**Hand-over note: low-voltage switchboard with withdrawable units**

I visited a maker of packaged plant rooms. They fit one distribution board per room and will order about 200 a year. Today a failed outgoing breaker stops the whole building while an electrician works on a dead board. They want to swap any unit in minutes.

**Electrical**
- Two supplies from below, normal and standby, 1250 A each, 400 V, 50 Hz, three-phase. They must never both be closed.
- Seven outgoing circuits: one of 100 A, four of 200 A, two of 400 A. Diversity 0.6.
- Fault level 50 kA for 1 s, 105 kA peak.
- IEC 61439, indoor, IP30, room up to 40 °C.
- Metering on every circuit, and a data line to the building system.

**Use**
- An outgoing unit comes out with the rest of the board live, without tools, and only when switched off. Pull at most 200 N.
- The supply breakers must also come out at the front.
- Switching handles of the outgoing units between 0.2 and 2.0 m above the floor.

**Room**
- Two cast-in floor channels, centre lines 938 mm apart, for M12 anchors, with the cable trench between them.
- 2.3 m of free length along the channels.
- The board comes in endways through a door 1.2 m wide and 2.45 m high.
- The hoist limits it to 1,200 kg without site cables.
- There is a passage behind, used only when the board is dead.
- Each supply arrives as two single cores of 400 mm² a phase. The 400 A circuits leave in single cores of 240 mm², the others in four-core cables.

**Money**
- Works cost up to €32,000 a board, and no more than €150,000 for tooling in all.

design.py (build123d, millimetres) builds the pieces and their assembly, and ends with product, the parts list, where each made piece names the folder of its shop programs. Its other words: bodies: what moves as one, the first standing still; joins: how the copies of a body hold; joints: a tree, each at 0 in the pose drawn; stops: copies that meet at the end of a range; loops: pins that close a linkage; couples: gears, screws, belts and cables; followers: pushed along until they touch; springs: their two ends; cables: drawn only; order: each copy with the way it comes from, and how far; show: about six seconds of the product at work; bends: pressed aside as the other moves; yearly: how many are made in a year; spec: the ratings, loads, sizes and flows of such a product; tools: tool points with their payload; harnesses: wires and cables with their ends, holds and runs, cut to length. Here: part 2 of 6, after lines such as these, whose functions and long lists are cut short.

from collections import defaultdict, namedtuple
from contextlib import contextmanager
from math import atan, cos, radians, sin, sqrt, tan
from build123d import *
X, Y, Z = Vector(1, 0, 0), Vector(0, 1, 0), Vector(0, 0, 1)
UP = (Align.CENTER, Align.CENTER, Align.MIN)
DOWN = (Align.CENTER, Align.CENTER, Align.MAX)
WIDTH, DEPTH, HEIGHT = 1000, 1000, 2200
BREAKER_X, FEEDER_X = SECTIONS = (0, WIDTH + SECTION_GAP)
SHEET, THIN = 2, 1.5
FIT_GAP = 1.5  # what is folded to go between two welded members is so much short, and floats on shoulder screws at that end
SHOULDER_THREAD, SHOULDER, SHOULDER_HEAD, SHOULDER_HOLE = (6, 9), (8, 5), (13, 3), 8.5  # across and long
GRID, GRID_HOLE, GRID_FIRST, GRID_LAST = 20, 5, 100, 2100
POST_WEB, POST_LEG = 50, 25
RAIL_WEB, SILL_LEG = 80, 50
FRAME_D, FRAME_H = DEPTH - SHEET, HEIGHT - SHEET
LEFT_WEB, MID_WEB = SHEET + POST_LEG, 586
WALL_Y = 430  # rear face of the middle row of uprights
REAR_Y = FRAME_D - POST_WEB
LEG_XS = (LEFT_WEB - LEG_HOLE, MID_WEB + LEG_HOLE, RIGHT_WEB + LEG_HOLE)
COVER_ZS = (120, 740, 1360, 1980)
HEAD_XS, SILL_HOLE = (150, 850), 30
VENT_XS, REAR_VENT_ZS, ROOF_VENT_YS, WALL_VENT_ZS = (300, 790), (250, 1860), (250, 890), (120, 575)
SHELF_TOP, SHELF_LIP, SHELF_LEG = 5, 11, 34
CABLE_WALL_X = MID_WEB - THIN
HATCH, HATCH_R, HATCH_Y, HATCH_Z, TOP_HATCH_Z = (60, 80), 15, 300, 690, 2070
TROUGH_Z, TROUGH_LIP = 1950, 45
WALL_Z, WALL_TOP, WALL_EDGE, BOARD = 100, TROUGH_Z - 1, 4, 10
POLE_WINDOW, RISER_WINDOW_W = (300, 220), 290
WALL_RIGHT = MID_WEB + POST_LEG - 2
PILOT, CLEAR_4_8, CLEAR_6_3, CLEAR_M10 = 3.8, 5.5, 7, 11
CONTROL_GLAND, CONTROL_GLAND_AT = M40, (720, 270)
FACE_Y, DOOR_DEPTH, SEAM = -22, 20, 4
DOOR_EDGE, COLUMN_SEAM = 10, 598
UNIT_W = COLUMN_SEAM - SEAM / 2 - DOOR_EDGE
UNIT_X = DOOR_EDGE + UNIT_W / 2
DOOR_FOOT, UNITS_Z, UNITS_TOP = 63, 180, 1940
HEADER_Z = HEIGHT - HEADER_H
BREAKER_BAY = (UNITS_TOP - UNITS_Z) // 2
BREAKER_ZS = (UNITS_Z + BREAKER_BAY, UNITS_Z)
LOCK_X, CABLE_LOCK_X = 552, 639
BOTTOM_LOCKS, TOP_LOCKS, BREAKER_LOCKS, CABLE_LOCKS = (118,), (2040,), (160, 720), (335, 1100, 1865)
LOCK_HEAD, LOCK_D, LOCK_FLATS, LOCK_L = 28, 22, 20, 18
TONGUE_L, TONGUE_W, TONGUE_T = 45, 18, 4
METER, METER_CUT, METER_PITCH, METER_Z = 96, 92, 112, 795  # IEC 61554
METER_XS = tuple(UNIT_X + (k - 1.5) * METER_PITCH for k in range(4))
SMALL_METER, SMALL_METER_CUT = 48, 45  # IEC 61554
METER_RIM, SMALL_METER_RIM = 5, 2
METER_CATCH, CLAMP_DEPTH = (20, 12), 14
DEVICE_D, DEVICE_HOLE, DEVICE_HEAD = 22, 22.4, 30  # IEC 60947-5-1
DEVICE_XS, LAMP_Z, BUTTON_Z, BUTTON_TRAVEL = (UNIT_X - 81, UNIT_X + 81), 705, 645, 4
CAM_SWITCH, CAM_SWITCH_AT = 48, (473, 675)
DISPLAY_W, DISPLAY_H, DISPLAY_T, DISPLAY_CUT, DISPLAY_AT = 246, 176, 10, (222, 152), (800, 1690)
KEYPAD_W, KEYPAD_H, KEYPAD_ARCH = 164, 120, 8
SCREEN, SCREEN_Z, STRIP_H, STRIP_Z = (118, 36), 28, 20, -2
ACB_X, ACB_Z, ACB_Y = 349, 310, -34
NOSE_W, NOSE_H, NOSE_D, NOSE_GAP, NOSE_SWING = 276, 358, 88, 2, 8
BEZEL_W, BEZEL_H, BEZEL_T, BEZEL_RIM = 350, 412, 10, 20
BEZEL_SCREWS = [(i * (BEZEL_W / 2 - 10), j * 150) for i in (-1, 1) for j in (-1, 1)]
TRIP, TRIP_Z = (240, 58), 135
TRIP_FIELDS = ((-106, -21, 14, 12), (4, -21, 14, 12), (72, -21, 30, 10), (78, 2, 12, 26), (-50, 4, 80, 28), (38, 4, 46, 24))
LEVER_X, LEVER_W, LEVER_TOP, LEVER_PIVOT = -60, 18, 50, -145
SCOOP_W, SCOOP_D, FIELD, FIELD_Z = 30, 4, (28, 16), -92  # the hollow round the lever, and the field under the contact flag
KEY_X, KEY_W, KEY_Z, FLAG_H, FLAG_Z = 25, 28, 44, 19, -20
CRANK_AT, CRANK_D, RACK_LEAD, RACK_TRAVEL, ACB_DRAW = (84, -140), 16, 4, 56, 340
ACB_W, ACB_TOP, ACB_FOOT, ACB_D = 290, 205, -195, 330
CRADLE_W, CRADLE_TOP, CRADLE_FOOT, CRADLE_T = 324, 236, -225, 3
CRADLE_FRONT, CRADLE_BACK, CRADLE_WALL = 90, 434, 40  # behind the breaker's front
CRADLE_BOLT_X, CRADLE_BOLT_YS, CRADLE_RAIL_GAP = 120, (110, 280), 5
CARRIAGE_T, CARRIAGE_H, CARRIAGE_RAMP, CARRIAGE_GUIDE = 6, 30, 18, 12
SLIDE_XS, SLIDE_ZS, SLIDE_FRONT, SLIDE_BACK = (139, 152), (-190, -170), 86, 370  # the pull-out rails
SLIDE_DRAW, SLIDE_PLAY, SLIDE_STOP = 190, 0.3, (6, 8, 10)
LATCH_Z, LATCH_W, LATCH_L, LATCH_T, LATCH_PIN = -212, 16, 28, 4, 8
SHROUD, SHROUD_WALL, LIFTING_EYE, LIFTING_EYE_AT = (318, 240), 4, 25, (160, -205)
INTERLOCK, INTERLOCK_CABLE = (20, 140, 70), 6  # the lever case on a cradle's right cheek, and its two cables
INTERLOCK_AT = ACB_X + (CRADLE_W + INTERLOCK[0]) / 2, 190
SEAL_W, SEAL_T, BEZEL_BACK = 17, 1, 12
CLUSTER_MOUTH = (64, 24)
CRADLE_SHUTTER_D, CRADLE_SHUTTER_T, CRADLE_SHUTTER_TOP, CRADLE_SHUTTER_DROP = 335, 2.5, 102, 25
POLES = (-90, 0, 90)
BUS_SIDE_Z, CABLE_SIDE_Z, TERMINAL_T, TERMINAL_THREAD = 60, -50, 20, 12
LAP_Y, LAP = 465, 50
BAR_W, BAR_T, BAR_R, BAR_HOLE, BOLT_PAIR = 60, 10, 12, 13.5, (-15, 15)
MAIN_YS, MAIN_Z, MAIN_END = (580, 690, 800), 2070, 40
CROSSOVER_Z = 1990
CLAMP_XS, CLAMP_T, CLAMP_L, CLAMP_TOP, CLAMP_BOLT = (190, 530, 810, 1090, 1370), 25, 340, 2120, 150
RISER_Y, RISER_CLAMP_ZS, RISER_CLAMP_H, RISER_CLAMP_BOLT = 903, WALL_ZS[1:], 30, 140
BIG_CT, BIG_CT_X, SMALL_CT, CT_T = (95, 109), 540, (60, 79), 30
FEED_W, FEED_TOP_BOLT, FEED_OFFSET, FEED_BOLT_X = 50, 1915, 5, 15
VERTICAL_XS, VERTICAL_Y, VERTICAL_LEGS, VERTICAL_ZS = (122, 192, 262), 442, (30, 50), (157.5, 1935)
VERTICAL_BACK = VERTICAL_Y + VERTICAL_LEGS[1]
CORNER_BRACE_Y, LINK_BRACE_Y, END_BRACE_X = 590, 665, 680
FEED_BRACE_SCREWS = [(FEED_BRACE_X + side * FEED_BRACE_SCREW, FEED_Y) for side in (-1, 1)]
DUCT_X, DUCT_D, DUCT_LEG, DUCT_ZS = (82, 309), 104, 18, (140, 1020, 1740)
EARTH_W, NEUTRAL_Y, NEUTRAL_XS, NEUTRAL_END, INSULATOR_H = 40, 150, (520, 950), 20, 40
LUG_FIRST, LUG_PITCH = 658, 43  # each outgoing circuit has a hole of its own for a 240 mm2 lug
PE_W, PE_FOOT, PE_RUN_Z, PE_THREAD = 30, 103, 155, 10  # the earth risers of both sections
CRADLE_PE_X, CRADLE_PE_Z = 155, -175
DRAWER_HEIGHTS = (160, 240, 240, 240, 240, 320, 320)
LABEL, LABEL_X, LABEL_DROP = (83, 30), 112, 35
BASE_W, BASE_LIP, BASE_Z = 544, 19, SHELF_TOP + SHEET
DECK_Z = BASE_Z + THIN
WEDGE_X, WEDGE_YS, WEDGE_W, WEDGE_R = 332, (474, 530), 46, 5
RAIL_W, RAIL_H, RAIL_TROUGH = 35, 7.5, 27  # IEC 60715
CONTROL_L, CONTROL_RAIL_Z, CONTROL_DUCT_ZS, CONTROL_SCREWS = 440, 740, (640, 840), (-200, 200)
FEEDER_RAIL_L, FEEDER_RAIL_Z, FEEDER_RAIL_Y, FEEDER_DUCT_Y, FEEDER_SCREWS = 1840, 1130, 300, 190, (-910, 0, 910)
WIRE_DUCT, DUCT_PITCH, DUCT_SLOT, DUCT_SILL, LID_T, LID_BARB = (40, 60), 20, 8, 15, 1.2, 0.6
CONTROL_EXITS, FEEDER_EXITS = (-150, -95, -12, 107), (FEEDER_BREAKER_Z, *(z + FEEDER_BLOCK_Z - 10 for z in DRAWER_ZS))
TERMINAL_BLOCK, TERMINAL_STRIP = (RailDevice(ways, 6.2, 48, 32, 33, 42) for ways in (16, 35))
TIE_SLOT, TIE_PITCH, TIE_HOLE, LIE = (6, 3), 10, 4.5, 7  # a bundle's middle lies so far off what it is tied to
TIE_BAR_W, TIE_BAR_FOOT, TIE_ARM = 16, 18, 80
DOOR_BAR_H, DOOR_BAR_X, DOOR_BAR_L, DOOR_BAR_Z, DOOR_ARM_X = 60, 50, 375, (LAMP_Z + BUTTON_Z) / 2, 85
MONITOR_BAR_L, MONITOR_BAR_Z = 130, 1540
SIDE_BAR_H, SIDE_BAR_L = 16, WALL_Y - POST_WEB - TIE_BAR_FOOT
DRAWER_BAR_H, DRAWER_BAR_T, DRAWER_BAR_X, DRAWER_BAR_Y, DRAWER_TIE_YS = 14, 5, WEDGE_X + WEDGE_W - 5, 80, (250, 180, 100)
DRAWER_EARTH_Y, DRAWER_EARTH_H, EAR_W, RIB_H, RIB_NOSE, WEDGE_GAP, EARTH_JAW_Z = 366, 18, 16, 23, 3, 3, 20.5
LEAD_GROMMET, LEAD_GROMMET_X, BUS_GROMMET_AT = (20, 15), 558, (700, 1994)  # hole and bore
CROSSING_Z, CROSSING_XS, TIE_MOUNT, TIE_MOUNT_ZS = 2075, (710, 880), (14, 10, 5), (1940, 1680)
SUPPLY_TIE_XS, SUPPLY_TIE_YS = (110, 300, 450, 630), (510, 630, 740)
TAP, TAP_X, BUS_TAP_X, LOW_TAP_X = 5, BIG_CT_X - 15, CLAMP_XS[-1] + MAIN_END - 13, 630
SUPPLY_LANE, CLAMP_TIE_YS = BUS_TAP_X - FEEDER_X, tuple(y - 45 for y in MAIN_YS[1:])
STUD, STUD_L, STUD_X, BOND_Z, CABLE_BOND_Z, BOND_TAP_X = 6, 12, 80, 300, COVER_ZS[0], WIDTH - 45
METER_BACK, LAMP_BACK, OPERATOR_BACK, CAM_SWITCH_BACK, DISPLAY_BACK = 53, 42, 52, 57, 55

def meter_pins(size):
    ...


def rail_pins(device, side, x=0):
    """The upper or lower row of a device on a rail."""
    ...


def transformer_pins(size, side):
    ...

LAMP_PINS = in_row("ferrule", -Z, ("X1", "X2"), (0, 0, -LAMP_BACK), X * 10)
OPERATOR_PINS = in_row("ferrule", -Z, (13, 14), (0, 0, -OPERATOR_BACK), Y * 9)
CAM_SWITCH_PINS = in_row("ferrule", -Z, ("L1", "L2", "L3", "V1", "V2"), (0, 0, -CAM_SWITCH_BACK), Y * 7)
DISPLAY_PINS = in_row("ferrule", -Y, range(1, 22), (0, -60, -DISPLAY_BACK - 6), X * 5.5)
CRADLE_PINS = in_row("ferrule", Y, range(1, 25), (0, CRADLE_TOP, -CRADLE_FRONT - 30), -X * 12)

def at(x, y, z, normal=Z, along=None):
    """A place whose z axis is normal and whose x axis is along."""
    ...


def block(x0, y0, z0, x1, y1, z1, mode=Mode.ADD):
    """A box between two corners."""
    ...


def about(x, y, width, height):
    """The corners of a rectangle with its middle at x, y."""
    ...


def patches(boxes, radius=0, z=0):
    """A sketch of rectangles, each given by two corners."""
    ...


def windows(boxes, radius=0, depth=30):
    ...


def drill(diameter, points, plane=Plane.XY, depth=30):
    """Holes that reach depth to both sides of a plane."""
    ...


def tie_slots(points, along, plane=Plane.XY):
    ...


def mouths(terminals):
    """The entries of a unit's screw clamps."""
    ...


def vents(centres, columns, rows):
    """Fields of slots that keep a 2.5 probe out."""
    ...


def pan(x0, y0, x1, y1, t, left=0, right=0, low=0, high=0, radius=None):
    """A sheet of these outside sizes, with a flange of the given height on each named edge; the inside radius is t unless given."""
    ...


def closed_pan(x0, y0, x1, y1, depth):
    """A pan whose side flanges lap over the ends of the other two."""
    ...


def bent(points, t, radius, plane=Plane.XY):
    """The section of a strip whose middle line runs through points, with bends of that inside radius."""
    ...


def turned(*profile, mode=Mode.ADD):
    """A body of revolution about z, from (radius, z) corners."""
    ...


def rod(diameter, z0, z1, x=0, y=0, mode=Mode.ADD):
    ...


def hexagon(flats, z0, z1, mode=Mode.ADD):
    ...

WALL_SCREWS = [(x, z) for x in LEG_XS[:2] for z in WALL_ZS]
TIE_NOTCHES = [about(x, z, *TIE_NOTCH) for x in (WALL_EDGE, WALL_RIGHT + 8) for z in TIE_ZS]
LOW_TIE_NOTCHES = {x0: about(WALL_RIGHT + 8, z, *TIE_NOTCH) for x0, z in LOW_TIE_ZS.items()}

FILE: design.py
def make_cradle_rail():
    """Stands on a shelf and carries an air breaker's cradle."""
    height = ACB_Z + CRADLE_FOOT - SHELF_TOP
    with BuildPart() as part:
        pan(LEFT_WEB + CRADLE_RAIL_GAP, 0, CABLE_WALL_X - CRADLE_RAIL_GAP, height, SHEET, low=SILL_LEG, high=SILL_LEG)
        drill(CLEAR_M10, [(ACB_X + side * CRADLE_BOLT_X, -SILL_HOLE) for side in (-1, 1)], Plane.XZ.offset(-height))
    return part.part


def make_breaker_wall():
    """Behind the air breakers; all three poles pass through one window."""
    with BuildPart() as part:
        pan(WALL_EDGE, WALL_Z, WALL_RIGHT, WALL_TOP, THIN)
        windows([*TIE_NOTCHES, LOW_TIE_NOTCHES[BREAKER_X], *(about(ACB_X, z + ACB_Z + (BUS_SIDE_Z + CABLE_SIDE_Z) / 2, *POLE_WINDOW) for z in BREAKER_ZS)], 2)
        drill(CLEAR_6_3, WALL_SCREWS)
        drill(PILOT, [(UNIT_X + x, z + h) for x in CONTROL_SCREWS for z in BREAKER_ZS for h in (CONTROL_RAIL_Z, *CONTROL_DUCT_ZS)])
        drill(LEAD_GROMMET[0], [(LEAD_GROMMET_X, z + CONTROL_DUCT_ZS[1]) for z in BREAKER_ZS])
        vents([(UNIT_X, z + h) for z in BREAKER_ZS for h in WALL_VENT_ZS], 4, 6)
    return part.part


def make_bus_trough(section):
    """Floor and front of the main bars' compartment, open to the risers or to the feed links."""
    x0, x1 = WALL_EDGE, WIDTH - WALL_EDGE
    with BuildPart() as part:
        pan(x0, FIT_GAP - REAR_Y, x1, -WALL_Y, THIN, low=TROUGH_LIP, high=FRAME_H - RAIL_WEB - TROUGH_Z - 1)
        for y, hole in ((WALL_Y, CLEAR_6_3), (REAR_Y, SHOULDER_HOLE)):
            drill(hole, [(x, TROUGH_Z - COVER_ZS[-1]) for x in LEG_XS], Plane.XZ.offset(y))
        drill(CLEAR_M10, [(x - section, side * CLAMP_BOLT - MAIN_YS[1]) for x in CLAMP_XS for side in (-1, 1) if x0 < x - section < x1])
        tie_slots([(x, TROUGH_Z - CROSSING_Z) for x in CROSSING_XS], X, Plane.XZ.offset(WALL_Y))
        if section == BREAKER_X:
            windows([about(ACB_X, -REAR_Y, RISER_WINDOW_W, 2 * (REAR_Y - RISER_Y + BAR_T + 25))], 5, TROUGH_LIP)
        else:
            windows([(DUCT_X[0], -VERTICAL_BACK - 35, DUCT_X[1] + 5, -VERTICAL_BACK + 25)], 5)
            drill(PILOT, [(x, -y) for x, y in FEED_BRACE_SCREWS])
            tie_slots([(SUPPLY_LANE, -y) for y in SUPPLY_TIE_YS], Y)
            drill(LEAD_GROMMET[0], [(BUS_GROMMET_AT[0], TROUGH_Z - BUS_GROMMET_AT[1])], Plane.XZ.offset(WALL_Y))
            tie_slots([(x, TROUGH_Z - BUS_GROMMET_AT[1]) for x in SUPPLY_TIE_XS], X, Plane.XZ.offset(WALL_Y))
    return part.part


# Doors, in the section's x and above their own lower seam or the floor


def door_leaf(x0, x1, z0, z1, locks):
    """The pan between two seams, with a flatted hole for each lock."""
    closed_pan(x0, z0 + SEAM / 2, x1, z1 - SEAM / 2, DOOR_DEPTH)
    with BuildSketch() as holes:
        with Locations(*locks):
            Circle(LOCK_D / 2 + 0.25)
        add(patches([about(*lock, LOCK_FLATS + 0.2, LOCK_FLATS + 0.2) for lock in locks]), mode=Mode.INTERSECT)
    extrude(holes.sketch, -SHEET, mode=Mode.SUBTRACT)


def make_bottom_door():
    with BuildPart() as part:
        door_leaf(DOOR_EDGE, DOOR_EDGE + UNIT_W, DOOR_FOOT, UNITS_Z, [(LOCK_X, z) for z in BOTTOM_LOCKS])
    return part.part


def make_top_door():
    with BuildPart() as part:
        door_leaf(DOOR_EDGE, DOOR_EDGE + UNIT_W, UNITS_TOP, HEADER_Z, [(LOCK_X, z) for z in TOP_LOCKS])
    return part.part


def make_cable_door():
    with BuildPart() as part:
        door_leaf(COLUMN_SEAM + SEAM / 2, WIDTH - DOOR_EDGE, DOOR_FOOT, HEADER_Z, [(CABLE_LOCK_X, z) for z in CABLE_LOCKS])
        windows([about(*DISPLAY_AT, *DISPLAY_CUT)])
    return part.part


def make_breaker_door():
    with BuildPart() as part:
        door_leaf(DOOR_EDGE, DOOR_EDGE + UNIT_W, 0, BREAKER_BAY, [(LOCK_X, z) for z in BREAKER_LOCKS])
        windows([about(x, METER_Z, METER_CUT, METER_CUT) for x in METER_XS])
        windows([about(ACB_X, ACB_Z, BEZEL_W - 2 * BEZEL_RIM + 6, BEZEL_H - 2 * BEZEL_RIM + 6)])
        drill(DEVICE_HOLE, [*((x, z) for x in DEVICE_XS for z in (LAMP_Z, BUTTON_Z)), (UNIT_X, BUTTON_Z), CAM_SWITCH_AT])
        drill(CLEAR_4_8, [(ACB_X + x, ACB_Z + z) for x, z in BEZEL_SCREWS])
    return part.part


# What holds and guards the wires


def make_tie_bar(length, height, t, arm=None):
    """A strip on two spot-welded feet, to which a bundle is tied; its arm takes one end of a door's loop."""
    foot, top = t / 2, height - t / 2
    with BuildPart() as part:
        way = [(-TIE_BAR_FOOT, foot), (0, foot), (0, top), (length, top), (length, foot), (length + TIE_BAR_FOOT, foot)]
        extrude(bent(way, t, t, Plane.XZ), TIE_BAR_W / 2, both=True)
        if arm:
            extrude(patches([(arm - TIE_BAR_W / 2, -TIE_ARM - TIE_BAR_W, arm + TIE_BAR_W / 2, 0)], 4, height - t), t)
    return part.part


def make_door_tie_bar():
    return make_tie_bar(DOOR_BAR_L, DOOR_BAR_H, SHEET, DOOR_BAR_X + DOOR_BAR_L - DOOR_ARM_X)


def make_monitor_tie_bar():
    return make_tie_bar(MONITOR_BAR_L, DOOR_BAR_H, SHEET, DOOR_ARM_X - DOOR_BAR_X)


def make_side_tie_bar():
    return make_tie_bar(SIDE_BAR_L, SIDE_BAR_H, SHEET, SIDE_BAR_L / 2)


def make_drawer_tie_bar(tapped=True):
    """A flat on edge, notched for the ties, with an ear that is tapped for the earth screw.

    Its tail is the rib of the shutter's wedge and the drawer's earth blade, which makes first and stays made in the test position.
    """
    end = WEDGE_YS[1] - WEDGE_R
    with BuildPart() as part:
        with BuildSketch():
            Polygon((DRAWER_BAR_Y, 0), (end, 0), (end, RIB_H - RIB_NOSE), (end - RIB_NOSE, RIB_H), (DRAWER_EARTH_Y, RIB_H),
                    (DRAWER_EARTH_Y, DRAWER_BAR_H), (DRAWER_BAR_Y, DRAWER_BAR_H), align=None)
            with Locations((DRAWER_EARTH_Y, DRAWER_EARTH_H)):
                Rectangle(EAR_W, DRAWER_EARTH_H, align=(Align.CENTER, Align.MAX))
                Circle(EAR_W / 2)
            add(patches([about(y, 0, TIE_PITCH, TIE_PITCH) for y in DRAWER_TIE_YS], 2), mode=Mode.SUBTRACT)
        extrude(amount=DRAWER_BAR_T, dir=-Z)
        if tapped:
            drill(TAP, [(DRAWER_EARTH_Y, DRAWER_EARTH_H)])
    return part.part


def rib_window(seam=0):
    """The room that the wedge's rib needs in a wall."""
    return DRAWER_BAR_X - DRAWER_BAR_T / 2 - WEDGE_GAP, seam + BASE_Z - WEDGE_GAP, WEDGE_X + WEDGE_W + WEDGE_GAP, seam + DECK_Z + RIB_H + WEDGE_GAP


def make_grommet(hole, bore, panel=THIN):
    rim, lip = hole / 2 + 2.5, 1.5
    with BuildPart() as part:
        turned((bore / 2, lip), (rim, lip), (rim, 0), (hole / 2, 0), (hole / 2, -panel), (rim, -panel), (rim, -panel - lip), (bore / 2, -panel - lip))
        ends = part.edges().filter_by(GeomType.CIRCLE).group_by(Axis.Z)
        fillet(ends[0] + ends[-1], 0.6)
    return part.part


def make_entry_grommet():
    """Its membrane is pierced on site for the control cables."""
    bore = CONTROL_GLAND - 6
    with BuildPart() as part:
        add(make_grommet(CONTROL_GLAND, bore, SHEET))
        rod(bore, -1, 0)
    return part.part


def make_hatch_edging():
    """A channel of soft strip, laid round a hatch's edge."""
    def ring(grow, z):
        return patches([about(0, 0, HATCH[0] + 2 * grow, HATCH[1] + 2 * grow)], HATCH_R + grow, z)

    with BuildPart() as part:
        for z in (0, -THIN - 1):
            extrude(ring(5, z), 1)
        extrude(ring(0, -THIN), THIN)
        extrude(ring(-1.5, -THIN - 1), THIN + 2, mode=Mode.SUBTRACT)
    return part.part


def make_earth_stud():
    """ISO 13918 type PT."""
    with BuildPart() as part:
        rod(STUD + 1.5, 0, 1)
        rod(STUD - 0.7, 1, 2)
        rod(STUD, 2, STUD_L)
        chamfer(part.edges().sort_by(Axis.Z)[-1], 0.6)
    return part.part


# Fasteners: the bearing face lies on z = 0 and the shank points to -z.


def cross_recess(top, span):
    for length, width in ((span, span / 5), (span / 5, span)):
        block(-length / 2, -width / 2, top - span / 3, length / 2, width / 2, top, Mode.SUBTRACT)


def make_tapping_screw(d, length):
    with BuildPart() as part:
        turned((0, -length), (0.1 * d, -length), (d / 2, 0.8 * d - length), (d / 2, 0), (0.95 * d, 0), (0.95 * d, 0.45 * d), (0.62 * d, 0.83 * d), (0, 0.83 * d))
        cross_recess(0.83 * d, d)
    return part.part


FLATS = {5: 8, 6: 10, 8: 13, 10: 16, 12: 18}
PITCH = {4: 0.7, 5: 0.8, 6: 1, 8: 1.25, 10: 1.5, 12: 1.75}
WASHER_H, NUT_H = 0.25, 1.1  # in diameters; a screw's length counts from its head, over the captive washer


def conical_washer(d):
    turned((0, 0), (1.1 * d, 0), (1.1 * d, 0.17 * d), (FLATS[d] / 2, WASHER_H * d), (0, WASHER_H * d))


def make_pan_screw(d, length):
    """Pan head screw with a captive conical washer."""
    seat = WASHER_H * d
    top = seat + 0.74 * d
    with BuildPart() as part:
        conical_washer(d)
        turned((0, seat), (0.95 * d, seat), (0.95 * d, seat + d / 3), (0.57 * d, top), (0, top))
        cross_recess(top, d)
        rod(d, seat - length, 0)
    return part.part


def make_shoulder_screw():
    """It forms its thread in a hole of the grid and seats on its shoulder, on which the other piece is free to float."""
    top = SHOULDER[1] + SHOULDER_HEAD[1]
    with BuildPart() as part:
        rod(SHOULDER_THREAD[0], -SHOULDER_THREAD[1], 0)
        chamfer(part.edges().sort_by(Axis.Z)[0], 1)
        rod(SHOULDER[0], 0, SHOULDER[1])
        rod(SHOULDER_HEAD[0], SHOULDER[1], top)
        cross_recess(top, SHOULDER_THREAD[0])
    return part.part


def make_cap_screw(d, length):
    """Socket screw with a captive conical washer."""
    seat = WASHER_H * d
    with BuildPart() as part:
        conical_washer(d)
        rod(1.5 * d + 1, seat, seat + d)
        hexagon(d - 2, seat + d / 2, seat + d, Mode.SUBTRACT)
        rod(d, seat - length, 0)
    return part.part


def make_bolt(d, length):
    """Hexagon bolt with a captive conical washer."""
    with BuildPart() as part:
        conical_washer(d)
        hexagon(FLATS[d], 0.1 * d, 0.85 * d)
        rod(d, WASHER_H * d - length, 0)
    return part.part


def make_nut(d):
    """Hexagon nut with a captive conical washer."""
    with BuildPart() as part:
        conical_washer(d)
        hexagon(FLATS[d], 0.1 * d, NUT_H * d)
        Hole(d / 2)
    return part.part


def make_weld_nut():
    with BuildPart() as part:
        hexagon(17, 0, 8)
        Hole(5)
    return part.part


def make_pin(d, length):
    with BuildPart() as part:
        rod(d, 0, length)
        chamfer(part.edges().filter_by(GeomType.CIRCLE), d / 10)
    return part.part


def make_spring(coil):
    with BuildPart() as part:
        rod(coil.outer, 0, coil.fitted_length)
        Hole(coil.outer / 2 - coil.wire)
    return part.part


# Bought door fittings and instruments: the panel's face is z = 0, and +z points at the operator.


def make_lock_housing():
    with BuildPart() as part:
        rod(LOCK_D, -LOCK_L, 0)
        Box(LOCK_FLATS, LOCK_FLATS, LOCK_L, align=DOWN, mode=Mode.INTERSECT)
        turned((0, 0), (LOCK_HEAD / 2, 0), (LOCK_HEAD / 2, 2), (LOCK_HEAD / 2 - 3, 4.5), (0, 4.5))
        rod(16, -10, 5, mode=Mode.SUBTRACT)
        Hole(5.1)
    return part.part


def make_lock_insert():
    """The double-bit insert, with the spindle for the tongue."""
    with BuildPart() as part:
        rod(10, -LOCK_L - 0.2, -10)
        rod(15.6, -10, -3)
        rod(5, -3, 3.5)
        block(-6, -1, -3, 6, 1, 2.5)
    return part.part


def make_lock_tongue(grip):
    root, tip = -LOCK_L - 0.2 - TONGUE_T / 2, -grip - TONGUE_T / 2
    with BuildPart() as part:
        extrude(bent([(-9, root), (14, root), (22, tip), (TONGUE_L, tip)], TONGUE_T, 1, Plane.XZ), TONGUE_W / 2, both=True)
        fillet(part.edges().filter_by(Axis.Z).group_by(Axis.X)[-1], 7)
        hexagon(10, root - TONGUE_T / 2 - 4, root)
    return part.part


def make_ring_nut(flats):
    with BuildPart() as part:
        hexagon(flats, -SHEET - 5, -SHEET)
        drill(DEVICE_D, [(0, 0)])
    return part.part


def pawls(width, mode):
    """Where a rear clamp catches in the sides of a case that fits a cut-out of this width."""
    for side in (-1, 1):
        block(side * (width / 2 - 0.8), -6, -SHEET - CLAMP_DEPTH, side * width / 2, 6, 2 - SHEET - CLAMP_DEPTH, mode)


def needle_pivot(size):
    return 0.21 * size, -0.25 * size


def make_meter_case(size, cut, rim):
    """A moving-iron meter with its needle at zero, its zero screw, two terminals and two sprung catches for the panel; its glass is left off."""
    x, y = needle_pivot(size)
    with BuildPart() as part:
        extrude(patches([about(0, 0, size, size)], 1.5), 5.5)
        Box(cut - 0.6, cut - 0.6, 45, align=DOWN)
        wall, tip, root = cut / 2 - 0.3, -SHEET, -SHEET - METER_CATCH[0]
        for side in (-1, 1):  # catches
            block(side * (wall - 3), -METER_CATCH[1] / 2 - 1, root, side * wall, METER_CATCH[1] / 2 + 1, tip + 1, Mode.SUBTRACT)
        with BuildSketch(Plane.XZ):
            Polygon((wall - 1.5, root), (wall, root), (wall, tip - 8), (cut / 2 + 0.7, tip), (wall - 1.5, tip), align=None)
            mirror(about=Plane.YZ)
        extrude(amount=METER_CATCH[1] / 2, both=True)
        with Locations((0, 0, 1)):
            Box(size - 2 * rim, size - 2 * rim, 5, align=UP, mode=Mode.SUBTRACT)
        rod(size / 9, 1, 3.5, x, y)
        block(x - size / 2, y - 0.5, 2.7, x, y + 0.5, 3.3)
        rod(size / 14, 1, 4, x + size / 10, y - size / 10)
        for pin in meter_pins(size).pins.values():
            rod(8, -METER_BACK, -45, pin.X)
    return part.part


def make_meter_dial(size, rim):
    x, y = needle_pivot(size)
    with BuildPart() as part:
        with Locations((0, 0, 1)):
            Box(size - 2 * rim, size - 2 * rim, 1, align=UP)
        drill(size / 9, [(x, y)])
        drill(size / 14, [(x + size / 10, y - size / 10)])
        with Locations((x, y, 2)), PolarLocations(0.54 * size, 11, 90, 90, endpoint=True):
            Box(size / 18, 0.6, 0.6, mode=Mode.SUBTRACT)
    return part.part


def make_ammeter():
    with BuildPart() as part:
        add(make_meter_case(SMALL_METER, SMALL_METER_CUT, SMALL_METER_RIM))
        add(make_meter_dial(SMALL_METER, SMALL_METER_RIM))
    return part.part


def make_rear_clamp(width, height):
    """The frame that holds an instrument from the back of its panel."""
    with BuildPart() as part:
        with Locations((0, 0, -SHEET)):
            Box(width + 3, height + 3, CLAMP_DEPTH, align=DOWN)
        windows([about(0, 0, width - 0.6, height - 0.6)])
        pawls(width, Mode.ADD)
    return part.part


def make_lamp():
    with BuildPart() as part:
        rod(DEVICE_D, -LAMP_BACK, 0)
        mouths(LAMP_PINS)
        rod(DEVICE_HEAD - 1, 0, 4)
        rod(DEVICE_HEAD - 4, 4, 12)
        fillet(part.edges().sort_by(Axis.Z)[-1], 3)
    return part.part


def make_operator_body():
    """Bezel, barrel and contact block of a push button or selector."""
    with BuildPart() as part:
        rod(DEVICE_HEAD, 0, 11)
        chamfer(part.edges().sort_by(Axis.Z)[-1], 1.2)
        rod(DEVICE_D, -20, 0)
        block(-6, -9, -OPERATOR_BACK, 6, 9, -20)
        mouths(OPERATOR_PINS)
        rod(24.2, 1, 11, mode=Mode.SUBTRACT)
    return part.part


def make_button_cap():
    with BuildPart() as part:
        rod(24, 1 + BUTTON_TRAVEL, 13)
        fillet(part.edges().sort_by(Axis.Z)[-1], 1)
    return part.part


def make_selector_knob():
    with BuildPart() as part:
        rod(24, 1, 13)
        with BuildSketch(Plane.XY.offset(13)):
            SlotOverall(26, 8, rotation=-45)
        extrude(amount=12, taper=4)
    return part.part


def make_cam_switch_body():
    """A voltmeter switch for single-hole fixing: the contact stack behind the door."""
    with BuildPart() as part:
        with BuildSketch(Plane.XY.offset(-SHEET)):
            RectangleRounded(43, 43, 8)
        extrude(amount=SHEET - CAM_SWITCH_BACK)
        mouths(CAM_SWITCH_PINS)
        rod(DEVICE_D, -14, 0, mode=Mode.SUBTRACT)
    return part.part


def make_cam_switch_plate():
    with BuildPart() as part:
        extrude(patches([about(0, 0, CAM_SWITCH, CAM_SWITCH)], 2), 9)
        rod(DEVICE_D, -14, 0)
        rod(8.2, 0, 9, mode=Mode.SUBTRACT)
        with Locations((0, 0, 9)), PolarLocations(20, 4):
            Box(4, 1, 0.8, mode=Mode.SUBTRACT)
    return part.part


def make_cam_switch_knob():
    with BuildPart() as part:
        rod(8, 0, 9.2)
        rod(26, 9.2, 14)
        with BuildSketch(Plane.XY.offset(14)):
            SlotOverall(34, 10, rotation=90)
        extrude(amount=14, taper=5)
    return part.part


def keypad_outline():
    w, h = KEYPAD_W / 2, KEYPAD_H / 2
    with BuildSketch(Plane.XY.offset(DISPLAY_T - 3)) as outline:
        with BuildLine():
            Polyline((-w, h), (-w, -h), (w, -h), (w, h))
            ThreePointArc((w, h), (0, h + KEYPAD_ARCH), (-w, h))
        make_face()
    return outline.sketch


def make_display_case():
    with BuildPart() as part:
        extrude(patches([about(0, 0, DISPLAY_W, DISPLAY_H)], 2), DISPLAY_T)
        with Locations((0, 0, DISPLAY_T)):
            Box(DISPLAY_W - 10, DISPLAY_H - 10, 1.5, align=DOWN, mode=Mode.SUBTRACT)
        extrude(keypad_outline(), 3, mode=Mode.SUBTRACT)
        Box(DISPLAY_CUT[0] - 0.6, DISPLAY_CUT[1] - 0.6, DISPLAY_BACK, align=DOWN)
        pawls(DISPLAY_CUT[0], Mode.SUBTRACT)
        block(-60, -60, -DISPLAY_BACK - 12, 60, -45, -DISPLAY_BACK)  # terminal strip
        mouths(DISPLAY_PINS)
    return part.part


def make_display_keypad():
    with BuildPart() as part:
        extrude(keypad_outline(), 3)
        windows([about(0, SCREEN_Z, *SCREEN)])
        with Locations((30, -36, DISPLAY_T)), GridLocations(18, 14, 5, 3):
            Cylinder(5.5, 1, align=UP)
        rod(11, DISPLAY_T, DISPLAY_T + 1, -24, -50)
        with Locations((-60, -37, DISPLAY_T)), GridLocations(17, 10, 2, 4):
            Cylinder(1.5, 0.6, align=UP)
        with Locations((0, STRIP_Z, DISPLAY_T)):
            Box(KEYPAD_W, STRIP_H, 2, align=UP)
    return part.part


def make_slab(width, height, thickness):
    """A screen, window, key or flag of a bought unit."""
    with BuildPart() as part:
        Box(width, height, thickness, align=UP)
    return part.part


def make_label_holder():
    with BuildPart() as part:
        extrude(patches([about(0, 0, *LABEL)], 1.5), 3)
        with Locations((0, 0, 2)):
            Box(LABEL[0] - 16, LABEL[1] - 6, 1, align=UP, mode=Mode.SUBTRACT)
    return part.part


# Air breaker, bought with its cradle: z = 0 is its front, and its inside stays undrawn.


def make_breaker_bezel():
    inside = BEZEL_W - 2 * BEZEL_RIM, BEZEL_H - 2 * BEZEL_RIM
    with BuildPart() as part:
        Box(BEZEL_W, BEZEL_H, BEZEL_T - 3, align=UP)
        Box(BEZEL_W - 14, BEZEL_H - 14, BEZEL_T, align=UP)
        Box(inside[0] + 5, inside[1] + 5, BEZEL_BACK, align=DOWN)
        with Locations((0, 0, -10)):
            Box(*inside, 30, align=UP, mode=Mode.SUBTRACT)
        windows([(-NOSE_W / 2 - NOSE_GAP, -NOSE_H / 2 - NOSE_GAP, NOSE_W / 2 + NOSE_SWING, NOSE_H / 2 + NOSE_GAP)])
        drill(PILOT, BEZEL_SCREWS, depth=8.5)
    return part.part


def make_flange_lip():
    """Closes the slot that the door's swing needs beside the breaker's nose."""
    with BuildPart() as part:
        block(NOSE_W / 2 + 1, -NOSE_H / 2 - NOSE_GAP, -BEZEL_BACK - SEAL_T, NOSE_W / 2 + 1 + SEAL_W, NOSE_H / 2 + NOSE_GAP, -BEZEL_BACK)
    return part.part

def make_breaker_front():
    """The cover that stands through the door, with the trip unit and the pockets for lever, buttons and flags."""
    with BuildPart() as part:
        Box(NOSE_W, NOSE_H, NOSE_D, align=DOWN)
        chamfer(part.edges().group_by(Axis.Z)[-1], 2)
        with Locations((0, 0, -30)):
            Box(NOSE_W - 8, NOSE_H - 8, NOSE_D, align=DOWN, mode=Mode.SUBTRACT)
        extrude(patches([about(0, TRIP_Z, *TRIP)]), -6, mode=Mode.SUBTRACT)
        extrude(patches([about(x, TRIP_Z + z, w, h) for x, z, w, h in TRIP_FIELDS], z=-6), 2)
        with BuildSketch(Plane.YZ):
            Polygon((60, 0), (76, -5), (76, 0), align=None)
        extrude(amount=NOSE_W, both=True, mode=Mode.SUBTRACT)
        extrude(patches([(LEVER_X - LEVER_W / 2 - 0.2, LEVER_PIVOT - 20, LEVER_X + LEVER_W / 2 + 0.2, LEVER_TOP + 8)], 6), -22, mode=Mode.SUBTRACT)
        with BuildSketch(), Locations((LEVER_X, (LEVER_PIVOT + LEVER_TOP) / 2 - 7)):
            SlotOverall(LEVER_TOP - LEVER_PIVOT + 34, SCOOP_W, rotation=90)
        extrude(amount=-SCOOP_D, taper=45, mode=Mode.SUBTRACT)
        with Locations(at(LEVER_X, LEVER_PIVOT, -8, X)):
            Cylinder(3.1, LEVER_W + 12, mode=Mode.SUBTRACT)
        extrude(patches([about(side * KEY_X, KEY_Z, KEY_W + 0.4, KEY_W + 0.4) for side in (-1, 1)]), -8 - BUTTON_TRAVEL, mode=Mode.SUBTRACT)
        extrude(patches([about(side * KEY_X, FLAG_Z, KEY_W, FLAG_H) for side in (-1, 1)]), -3, mode=Mode.SUBTRACT)
        # Key-lock blank, rating plate, counter field, and the seams of the middle and racking panels
        seams = [(-42, -120, -41, 60), (0, -120, 1, 60), (46, -120, 47, 60), (-42, -121, 136, -120), (-136, 99, 136, 100)]
        extrude(patches([about(-108, 44, 46, 28), about(92, 45, 78, 24), about(-KEY_X, FIELD_Z, *FIELD), *seams]), -0.8, mode=Mode.SUBTRACT)
        # Padlock hasp, position window, crank hole and the trip unit's two cover screws
        extrude(patches([about(24, CRANK_AT[1], 20, 22), about(122, CRANK_AT[1], 8, 20)]), -6, mode=Mode.SUBTRACT)
        block(22, CRANK_AT[1] - 8, -6, 26, CRANK_AT[1] + 8, 3)
        rod(CRANK_D + 10, 0, 1, *CRANK_AT)
        drill(CRANK_D + 2, [CRANK_AT], depth=NOSE_D)
        drill(7, [(side * (TRIP[0] / 2 + 8), TRIP_Z) for side in (-1, 1)], depth=4)
    return part.part


def make_charging_lever():
    with BuildPart() as part:
        with BuildSketch(Plane.YZ.offset(LEVER_X)):
            Polygon((LEVER_PIVOT, -17), (LEVER_TOP, -17), (LEVER_TOP, -4), (LEVER_TOP - 14, 6), (LEVER_PIVOT + 40, 6), (LEVER_PIVOT, 1), align=None)
            with Locations((LEVER_PIVOT, -8)):
                Circle(9)
        extrude(amount=LEVER_W / 2, both=True)
        with Locations(at(LEVER_X, LEVER_PIVOT, -8, X)):
            Cylinder(3, LEVER_W + 10)
    return part.part


def rail_stop(x, outward, front, back, mode=Mode.ADD):
    """A lug on a rail's side at x, between two depths, or the track that it runs in."""
    play = SLIDE_PLAY * (mode == Mode.SUBTRACT)
    middle, half = sum(SLIDE_ZS) / 2, SLIDE_STOP[1] / 2 + play
    block(x, middle - half, -back, x + outward * (SLIDE_STOP[0] + 3 * play), middle + half, -front, mode)


def make_breaker_body():
    """Mechanism case and three pole housings, each under its arc chute."""
    with BuildPart() as part:
        block(-ACB_W / 2, ACB_FOOT, -170, ACB_W / 2, NOSE_H / 2 + 5, -NOSE_D)
        block(-ACB_W / 2, ACB_FOOT, -ACB_D, ACB_W / 2, -110, -170)
        for x in POLES:
            block(x - 42, -110, -ACB_D, x + 42, ACB_TOP, -170)
            with Locations(at(x, ACB_TOP, -250, Y)), GridLocations(1, 12, 1, 10):
                Box(60, 5, 40, mode=Mode.SUBTRACT)
        block(CRANK_AT[0] - 20, ACB_FOOT, -ACB_D, CRANK_AT[0] + 20, CRANK_AT[1] + 20, -NOSE_D, Mode.SUBTRACT)
        # A groove for each rail, a lifting plate on each side, the track of the end stop and a toe for the latch
        for side in (-1, 1):
            block(side * SLIDE_XS[0], SLIDE_ZS[0] - SLIDE_PLAY, -ACB_D, side * ACB_W / 2, SLIDE_ZS[1], 0, Mode.SUBTRACT)
            block(side * (SLIDE_XS[0] - 4), 110, LIFTING_EYE_AT[1] - LIFTING_EYE, side * SLIDE_XS[0], NOSE_H / 2 + 5, -170)
        drill(LIFTING_EYE, [LIFTING_EYE_AT], Plane.YZ.offset(SLIDE_XS[0]), 5)
        drill(LIFTING_EYE, [LIFTING_EYE_AT], Plane.YZ.offset(-SLIDE_XS[0]), 5)
        rail_stop(SLIDE_XS[0], -1, 0, CRADLE_FRONT + SLIDE_STOP[2] + ACB_DRAW - SLIDE_DRAW, Mode.SUBTRACT)
        block(-LATCH_W, ACB_FOOT, -NOSE_D, LATCH_W, LATCH_Z + LATCH_L, -SLIDE_FRONT)
        # The six blades that enter the cradle's finger clusters
        with Locations(*[(x, z, -ACB_D) for x in POLES for z in (BUS_SIDE_Z, CABLE_SIDE_Z)]):
            Box(BAR_W, TERMINAL_T, 45, align=DOWN)
    return part.part


def make_cradle():
    """The fixed part: steel floor and cheeks, a control terminal bridge, the racking nut, the earth lug and the interlock's case."""
    w, floor = CRADLE_W / 2, CRADLE_FOOT + CRADLE_T
    with BuildPart() as part:
        block(-w, CRADLE_FOOT, -CRADLE_BACK, w, CRADLE_TOP, -CRADLE_FRONT)
        block(CRADLE_T - w, floor, -CRADLE_BACK, w - CRADLE_T, CRADLE_TOP, 0, Mode.SUBTRACT)
        block(-w, ACB_TOP + 5, -CRADLE_FRONT - 60, w, CRADLE_TOP, -CRADLE_FRONT)
        with Locations(*[at(*pin, Y) for pin in CRADLE_PINS.pins.values()]):
            Box(7, 30, 16, mode=Mode.SUBTRACT)
        drill(50, [(150, -260)], Plane.YZ, CRADLE_W)  # for slings
        lug, face = CRADLE_PE_X - ACB_X, ACB_Y - PE_Y - BAR_T
        block(lug - PE_W / 2, CRADLE_PE_Z - PE_W / 2, face - BAR_T, -w, CRADLE_PE_Z + PE_W / 2, face)
        drill(PE_THREAD, [(lug, CRADLE_PE_Z)], Plane.XY.offset(face))
        with Locations((INTERLOCK_AT[0] - ACB_X, 0, ACB_Y - INTERLOCK_AT[1])):
            Box(*INTERLOCK)
        block(CRANK_AT[0] - 15, floor, -250, CRANK_AT[0] + 15, CRANK_AT[1] + 15, -220)
        drill(CRANK_D + 0.2, [CRANK_AT], depth=CRADLE_BACK)
        drill(CLEAR_M10, [(side * CRADLE_BOLT_X, ACB_Y - y) for side in (-1, 1) for y in CRADLE_BOLT_YS], Plane.XZ.offset(-CRADLE_FOOT), 5)
        for side in (-1, 1):
            guide, top = side * (w - CARRIAGE_GUIDE), ACB_FOOT + CARRIAGE_H
            block(guide, floor, CRADLE_WALL - CRADLE_BACK, side * w, ACB_FOOT - CARRIAGE_T, -CRADLE_FRONT)
            block(guide, top + 0.3, CRADLE_WALL - CRADLE_BACK, side * w, top + CARRIAGE_T, -CRADLE_FRONT)
            # The shutter's groove
            front, back = -CRADLE_SHUTTER_D + 0.3, -CRADLE_SHUTTER_D - CRADLE_SHUTTER_T - 0.3
            block(guide - side * 8, top + CARRIAGE_T, back - 3, side * w, CRADLE_SHUTTER_TOP + 5, front + 3)
            block(0, top, back, guide, CRADLE_SHUTTER_TOP + 0.3, front, Mode.SUBTRACT)
    return part.part


def terminal_sections():
    """Flat terminals toward the risers, upright ones toward the cables."""
    return [box for x in POLES for box in (about(x, BUS_SIDE_Z, BAR_W, TERMINAL_T), about(x, CABLE_SIDE_Z, TERMINAL_T, BAR_W))]


def make_cradle_back():
    """The insulating back with a room for each cluster, and the shroud that closes the terminals in up to the wall."""
    w = CRADLE_W / 2 - CRADLE_T
    with BuildPart() as part:
        block(-w, CRADLE_FOOT + CRADLE_T, -CRADLE_BACK, w, CRADLE_TOP, CRADLE_WALL - CRADLE_BACK)
        with Locations(*[(x, z, CRADLE_WALL - CRADLE_BACK) for x in POLES for z in (BUS_SIDE_Z, CABLE_SIDE_Z)]):
            Box(80, 76, 56, align=UP)
            Box(68, 64, 50, align=UP, mode=Mode.SUBTRACT)
            Box(*CLUSTER_MOUTH, 56, align=UP, mode=Mode.SUBTRACT)
        windows(terminal_sections(), depth=CRADLE_BACK)
        with BuildSketch(Plane.XY.offset(-CRADLE_BACK)), Locations((0, (BUS_SIDE_Z + CABLE_SIDE_Z) / 2)):
            Rectangle(*SHROUD)
            Rectangle(*(size - 2 * SHROUD_WALL for size in SHROUD), mode=Mode.SUBTRACT)
        extrude(amount=ACB_Y + CRADLE_BACK + 1 - WALL_Y)
    return part.part


def make_cradle_terminals():
    """Finger clusters and rear terminals; these are tapped, so that each joint is torqued from one side."""
    face, lap = CRADLE_WALL - CRADLE_BACK, ACB_Y - LAP_Y
    with BuildPart() as part:
        with BuildSketch(Plane.XY.offset(face)):
            add(patches(terminal_sections()))
        extrude(amount=lap - LAP / 2 - face)
        for x in POLES:
            for z in (BUS_SIDE_Z, CABLE_SIDE_Z):
                with Locations((x, z, face)):
                    Box(BAR_W, TERMINAL_T + 20, 12, align=UP)
                    with GridLocations(12.5, TERMINAL_T + 10, 5, 2):
                        Box(10, 10, 42, align=UP)
        drill(TERMINAL_THREAD, [(x + e, lap) for x in POLES for e in BOLT_PAIR], Plane.XZ.offset(-BUS_SIDE_Z), TERMINAL_T)
        drill(TERMINAL_THREAD, [(CABLE_SIDE_Z + e, lap) for e in BOLT_PAIR], Plane.YZ, CRADLE_W)
    return part.part


def make_carriage():
    """The frame in which the breaker is racked, with the grooves for its rails, the ramps that lift the shutter and the racking screw's bearing."""
    w, back = CRADLE_W / 2 - CRADLE_T - 0.3, CRADLE_WALL - CRADLE_BACK
    sole, top = ACB_FOOT - CARRIAGE_T, ACB_FOOT + CARRIAGE_H
    with BuildPart() as part:
        block(-w, sole, -CRADLE_FRONT - 30, w, ACB_FOOT, -CRADLE_FRONT)
        for side in (-1, 1):
            block(side * (ACB_W / 2 - 8), sole, back, side * w, ACB_FOOT, -CRADLE_FRONT)
            block(side * (ACB_W / 2 + 0.3), ACB_FOOT, back, side * w, top, -CRADLE_FRONT)
            block(side * SLIDE_XS[0], SLIDE_ZS[0], -SLIDE_BACK - 2, side * SLIDE_XS[1], SLIDE_ZS[1] + SLIDE_PLAY, 0, Mode.SUBTRACT)
            rail_stop(side * SLIDE_XS[1], side, SLIDE_BACK - SLIDE_STOP[2] - SLIDE_DRAW, SLIDE_BACK + 2, Mode.SUBTRACT)
        with BuildSketch(Plane.YZ):
            Polygon((ACB_FOOT, back), (top, back), (top, back + CARRIAGE_RAMP), align=None)
        extrude(amount=w, both=True, mode=Mode.SUBTRACT)
        block(-LATCH_W, LATCH_Z - LATCH_W / 2 - 1, -CRADLE_FRONT - CARRIAGE_T, LATCH_W, sole, -CRADLE_FRONT)
        drill(LATCH_PIN + 0.1, [(0, LATCH_Z)], depth=CRADLE_BACK)
        block(CRANK_AT[0] - 15, ACB_FOOT, -CRADLE_FRONT - 20, CRANK_AT[0] + 15, CRANK_AT[1] + 15, -CRADLE_FRONT)
        drill(CRANK_D + 0.2, [CRANK_AT], depth=CRADLE_BACK)
    return part.part


def make_pull_out_rails():
    """Two rails on a cross bar, half in the carriage's grooves and half in the breaker's; their lugs end the travel."""
    (inner, outer), (low, high) = (SLIDE_XS[0] + SLIDE_PLAY, SLIDE_XS[1] - SLIDE_PLAY), SLIDE_ZS
    end, sole = outer + SLIDE_STOP[0], ACB_FOOT - CARRIAGE_T - 1
    with BuildPart() as part:
        block(-end, sole, -CRADLE_FRONT, end, ACB_FOOT - 1, -SLIDE_FRONT)
        for side in (-1, 1):
            block(side * (ACB_W / 2 + SLIDE_PLAY), sole, -CRADLE_FRONT, side * end, high, -SLIDE_FRONT)
            block(side * inner, low, -SLIDE_BACK, side * outer, high, -SLIDE_FRONT)
            rail_stop(side * inner, -side, ACB_D, ACB_D + SLIDE_STOP[2])
            rail_stop(side * outer, side, SLIDE_BACK - SLIDE_STOP[2], SLIDE_BACK)
    return part.part


def make_rail_pawl():
    """Stops the breaker at the rails' end, and is pressed in once the breaker hangs in its slings; drawn as a fixed lug."""
    with BuildPart() as part:
        rail_stop(SLIDE_XS[0] + SLIDE_PLAY, -1, CRADLE_FRONT, CRADLE_FRONT + SLIDE_STOP[2])
    return part.part


def make_carriage_latch():
    """A turn-button that holds breaker and rails in the carriage, so that the screw draws the blades into their clusters."""
    with BuildPart() as part:
        with BuildSketch(Plane.XY.offset(-SLIDE_FRONT)), Locations((0, LATCH_Z + (LATCH_L - LATCH_W / 2) / 2)):
            SlotOverall(LATCH_L + LATCH_W / 2, LATCH_W, rotation=90)
        extrude(amount=LATCH_T)
        rod(LATCH_W, -CRADLE_FRONT, -SLIDE_FRONT, 0, LATCH_Z)
        rod(LATCH_PIN, -CRADLE_FRONT - CARRIAGE_T - LATCH_T, -CRADLE_FRONT, 0, LATCH_Z)
    return part.part


def make_cradle_shutter():
    """Drawn open, standing on the carriage; it drops over the clusters when the breaker is racked out."""
    w = CRADLE_W / 2 - CARRIAGE_GUIDE - 0.3
    with BuildPart() as part:
        block(-w, ACB_FOOT + CARRIAGE_H, -CRADLE_SHUTTER_D - CRADLE_SHUTTER_T, w, CRADLE_SHUTTER_TOP, -CRADLE_SHUTTER_D)
        windows([about(x, z, *CLUSTER_MOUTH) for x in POLES for z in (BUS_SIDE_Z, CABLE_SIDE_Z)], depth=CRADLE_BACK)
    return part.part


def make_racking_screw():
    with BuildPart() as part:
        rod(CRANK_D, -320, -6)
        for z in (-CRADLE_FRONT + 0.1, -CRADLE_FRONT - 25.1):
            rod(CRANK_D + 10, z, z + 5)
        hexagon(8, -20, 0, Mode.SUBTRACT)
    return part.part


def make_current_transformer(size, window, bar_t, wired):
    """A window transformer; the two screws that clamp it on its bar are drawn as pads."""
    with BuildPart() as part:
        extrude(patches([about(0, 8, *size)], 8), CT_T)
        windows([about(0, 0, *window)])
        mouths(transformer_pins(size, wired))
        for side in (-1, 1):
            block(-8, side * bar_t / 2, 10, 8, side * window[1] / 2, CT_T - 10)
    return part.part


def make_insulator():
    with BuildPart() as part:
        rod(32, 0, INSULATOR_H)
        with BuildSketch(Plane.XY.offset(12)):
            RegularPolygon(20, 8)
        extrude(amount=16)
        for z in (0, INSULATOR_H - 14):
            rod(8, z, z + 14, mode=Mode.SUBTRACT)
    return part.part


# Control gear: the plate that carries it is z = 0


def make_device_rail(length, screws):
    with BuildPart() as part:
        Box(length, RAIL_TROUGH, RAIL_H, align=UP)
        block(-length / 2, -RAIL_W / 2, RAIL_H - 1, length / 2, RAIL_W / 2, RAIL_H)
        block(-length / 2, 1 - RAIL_TROUGH / 2, 1, length / 2, RAIL_TROUGH / 2 - 1, RAIL_H, Mode.SUBTRACT)
        drill(5.3, [(x, 0) for x in screws])
    return part.part


def lid_barbs(length, mode):
    width, height = WIRE_DUCT
    for side in (-1, 1):
        block(-length / 2, side * (width / 2 - LID_BARB), height - 6, length / 2, side * width / 2, height - 4, mode)


def make_wire_duct(length, screws, exits):
    """A slotted duct with a finger broken out at each place where a bundle leaves."""
    width, height = WIRE_DUCT
    with BuildPart() as part:
        Box(length, width, height, align=UP)
        block(-length / 2, 1.5 - width / 2, 2, length / 2, width / 2 - 1.5, height, Mode.SUBTRACT)
        with Locations((0, 0, DUCT_SILL)), GridLocations(DUCT_PITCH, 1, length // DUCT_PITCH - 1, 1):
            Box(DUCT_SLOT, width, height, align=UP, mode=Mode.SUBTRACT)
        with Locations(*[((x // DUCT_PITCH + 0.5) * DUCT_PITCH, 0, DUCT_SILL) for x in exits]):
            Box(DUCT_PITCH, width, height, align=UP, mode=Mode.SUBTRACT)
        lid_barbs(length, Mode.SUBTRACT)
        drill(CLEAR_4_8, [(x, 0) for x in screws])
    return part.part


def make_control_duct():
    return make_wire_duct(CONTROL_L, CONTROL_SCREWS, CONTROL_EXITS)


def make_feeder_duct():
    return make_wire_duct(FEEDER_RAIL_L, FEEDER_SCREWS, [z - FEEDER_RAIL_Z for z in FEEDER_EXITS])


def make_tie_mount():
    """A saddle for a tie, on a barbed peg for a hole of the grid."""
    _, width, height = TIE_MOUNT
    with BuildPart() as part:
        Box(*TIE_MOUNT, align=UP)
        block(-TIE_SLOT[0] / 2, -width / 2, 1, TIE_SLOT[0] / 2, width / 2, height - 1.5, Mode.SUBTRACT)
        peg = GRID_HOLE / 2
        turned((0, 0), (peg, 0), (peg, -SHEET), (peg + 0.4, -SHEET), (peg - 1, -SHEET - 4), (0, -SHEET - 4))
    return part.part


def make_duct_lid(length):
    width, height = WIRE_DUCT
    with BuildPart() as part:
        block(-length / 2, -width / 2 - LID_T, height - 6, length / 2, width / 2 + LID_T, height + LID_T)
        Box(length, width, height, align=UP, mode=Mode.SUBTRACT)
        lid_barbs(length, Mode.ADD)
    return part.part


def make_rail_device(device):
    """A miniature breaker or a block of terminals, with its foot for the 35 rail."""
    ways, pitch, height, shoulder, nose, depth = device
    width, foot = ways * pitch, RAIL_H - 5.5
    with BuildPart() as part:
        block(-width / 2, -height / 2, foot, width / 2, height / 2, RAIL_H + shoulder)
        block(-width / 2, -nose / 2, foot, width / 2, nose / 2, RAIL_H + depth)
        block(-width, -16, 0, width, 16, RAIL_H, Mode.SUBTRACT)
        block(-width, -RAIL_W / 2 - 0.1, RAIL_H - 1.2, width, RAIL_W / 2 + 0.1, RAIL_H, Mode.SUBTRACT)
        for side in (-1, 1):
            pins = rail_pins(device, side).pins.values()
            with Locations(*pins):
                Box(0.7 * pitch, 12, 8, mode=Mode.SUBTRACT)
            drill(min(0.65 * pitch, 7), [(pin.X, side * (height + nose) / 4) for pin in pins], Plane.XY.offset(RAIL_H + shoulder), 5)
        if device not in (TERMINAL_BLOCK, TERMINAL_STRIP):
            block(3 - width / 2, 2, RAIL_H + depth, width / 2 - 3, 9, RAIL_H + depth + 7)  # toggle
    return part.part


# Bars and their supports, in the coordinates of their section

ACB_ZS = tuple(z + ACB_Z for z in BREAKER_ZS)
LINK_ZS = tuple(z + BUS_SIDE_Z + (TERMINAL_T + BAR_T) / 2 for z in ACB_ZS)
RISER_LAP_Z = LINK_ZS[0] + 70
CABLE_BAR_X = (TERMINAL_T + BAR_T) / 2
EARTH_XS = (LEG_XS[0], LEG_XS[1], FEEDER_X + LEG_XS[1], FEEDER_X + LEG_XS[2])
LUG_XS = [x0 + LUG_FIRST + k * LUG_PITCH for x0 in SECTIONS for k in range(len(DRAWER_HEIGHTS))]
PE_XS, PE_Y = (CRADLE_PE_X, FEEDER_X + DRAWER_BAR_X), POST_WEB + BAR_T
DUCT_BACK = WALL_Y + BOARD + DUCT_D + THIN / 2


def taps(phase):
    """Where a phase's riser and feed link are bolted between its two main bars."""
    return [(x, MAIN_Z + e) for x in (ACB_X + POLES[phase], FEEDER_X + VERTICAL_XS[phase] + FEED_OFFSET) for e in BOLT_PAIR]


def make_main_bar(phase):
    with BuildPart() as part:
        pan(CLAMP_XS[0] - MAIN_END, MAIN_Z - BAR_W / 2, CLAMP_XS[-1] + MAIN_END, MAIN_Z + BAR_W / 2, BAR_T)
        drill(BAR_HOLE, taps(phase))
        drill(TAP, [(BUS_TAP_X, MAIN_Z)])
    return part.part


def up_to_main_bars(y, phase):
    return [(y, CROSSOVER_Z), (MAIN_YS[phase], CROSSOVER_Z), (MAIN_YS[phase], MAIN_Z + BAR_W / 2)]


def make_riser(phase):
    """From the upper breaker's terminal, up the rear and forward to the main bars."""
    y = RISER_Y - BAR_T
    with BuildPart() as part:
        extrude(bent([(LAP_Y - LAP / 2, LINK_ZS[0]), (y, LINK_ZS[0]), *up_to_main_bars(y, phase)], BAR_T, BAR_R, Plane.YZ), BAR_W / 2, both=True)
        drill(BAR_HOLE, [(e, LAP_Y) for e in BOLT_PAIR], Plane.XY.offset(LINK_ZS[0]))
        drill(BAR_HOLE, [p for e in BOLT_PAIR for p in ((e, RISER_LAP_Z), (0, MAIN_Z + e))], Plane.XZ, DEPTH)
        if phase == 0:
            drill(TAP, [(0, LINK_BRACE_Y)], Plane.XY.offset(LINK_ZS[0]))
    return part.part


def make_breaker_link():
    """From the lower breaker's terminal up to a riser."""
    with BuildPart() as part:
        way = [(LAP_Y - LAP / 2, LINK_ZS[1]), (RISER_Y, LINK_ZS[1]), (RISER_Y, RISER_LAP_Z + LAP / 2)]
        extrude(bent(way, BAR_T, BAR_R, Plane.YZ), BAR_W / 2, both=True)
        drill(BAR_HOLE, [(e, LAP_Y) for e in BOLT_PAIR], Plane.XY.offset(LINK_ZS[1]))
        drill(BAR_HOLE, [(e, RISER_LAP_Z) for e in BOLT_PAIR], Plane.XZ, DEPTH)
        drill(TAP, [(0, LINK_BRACE_Y)], Plane.XY.offset(LINK_ZS[1]))
    return part.part
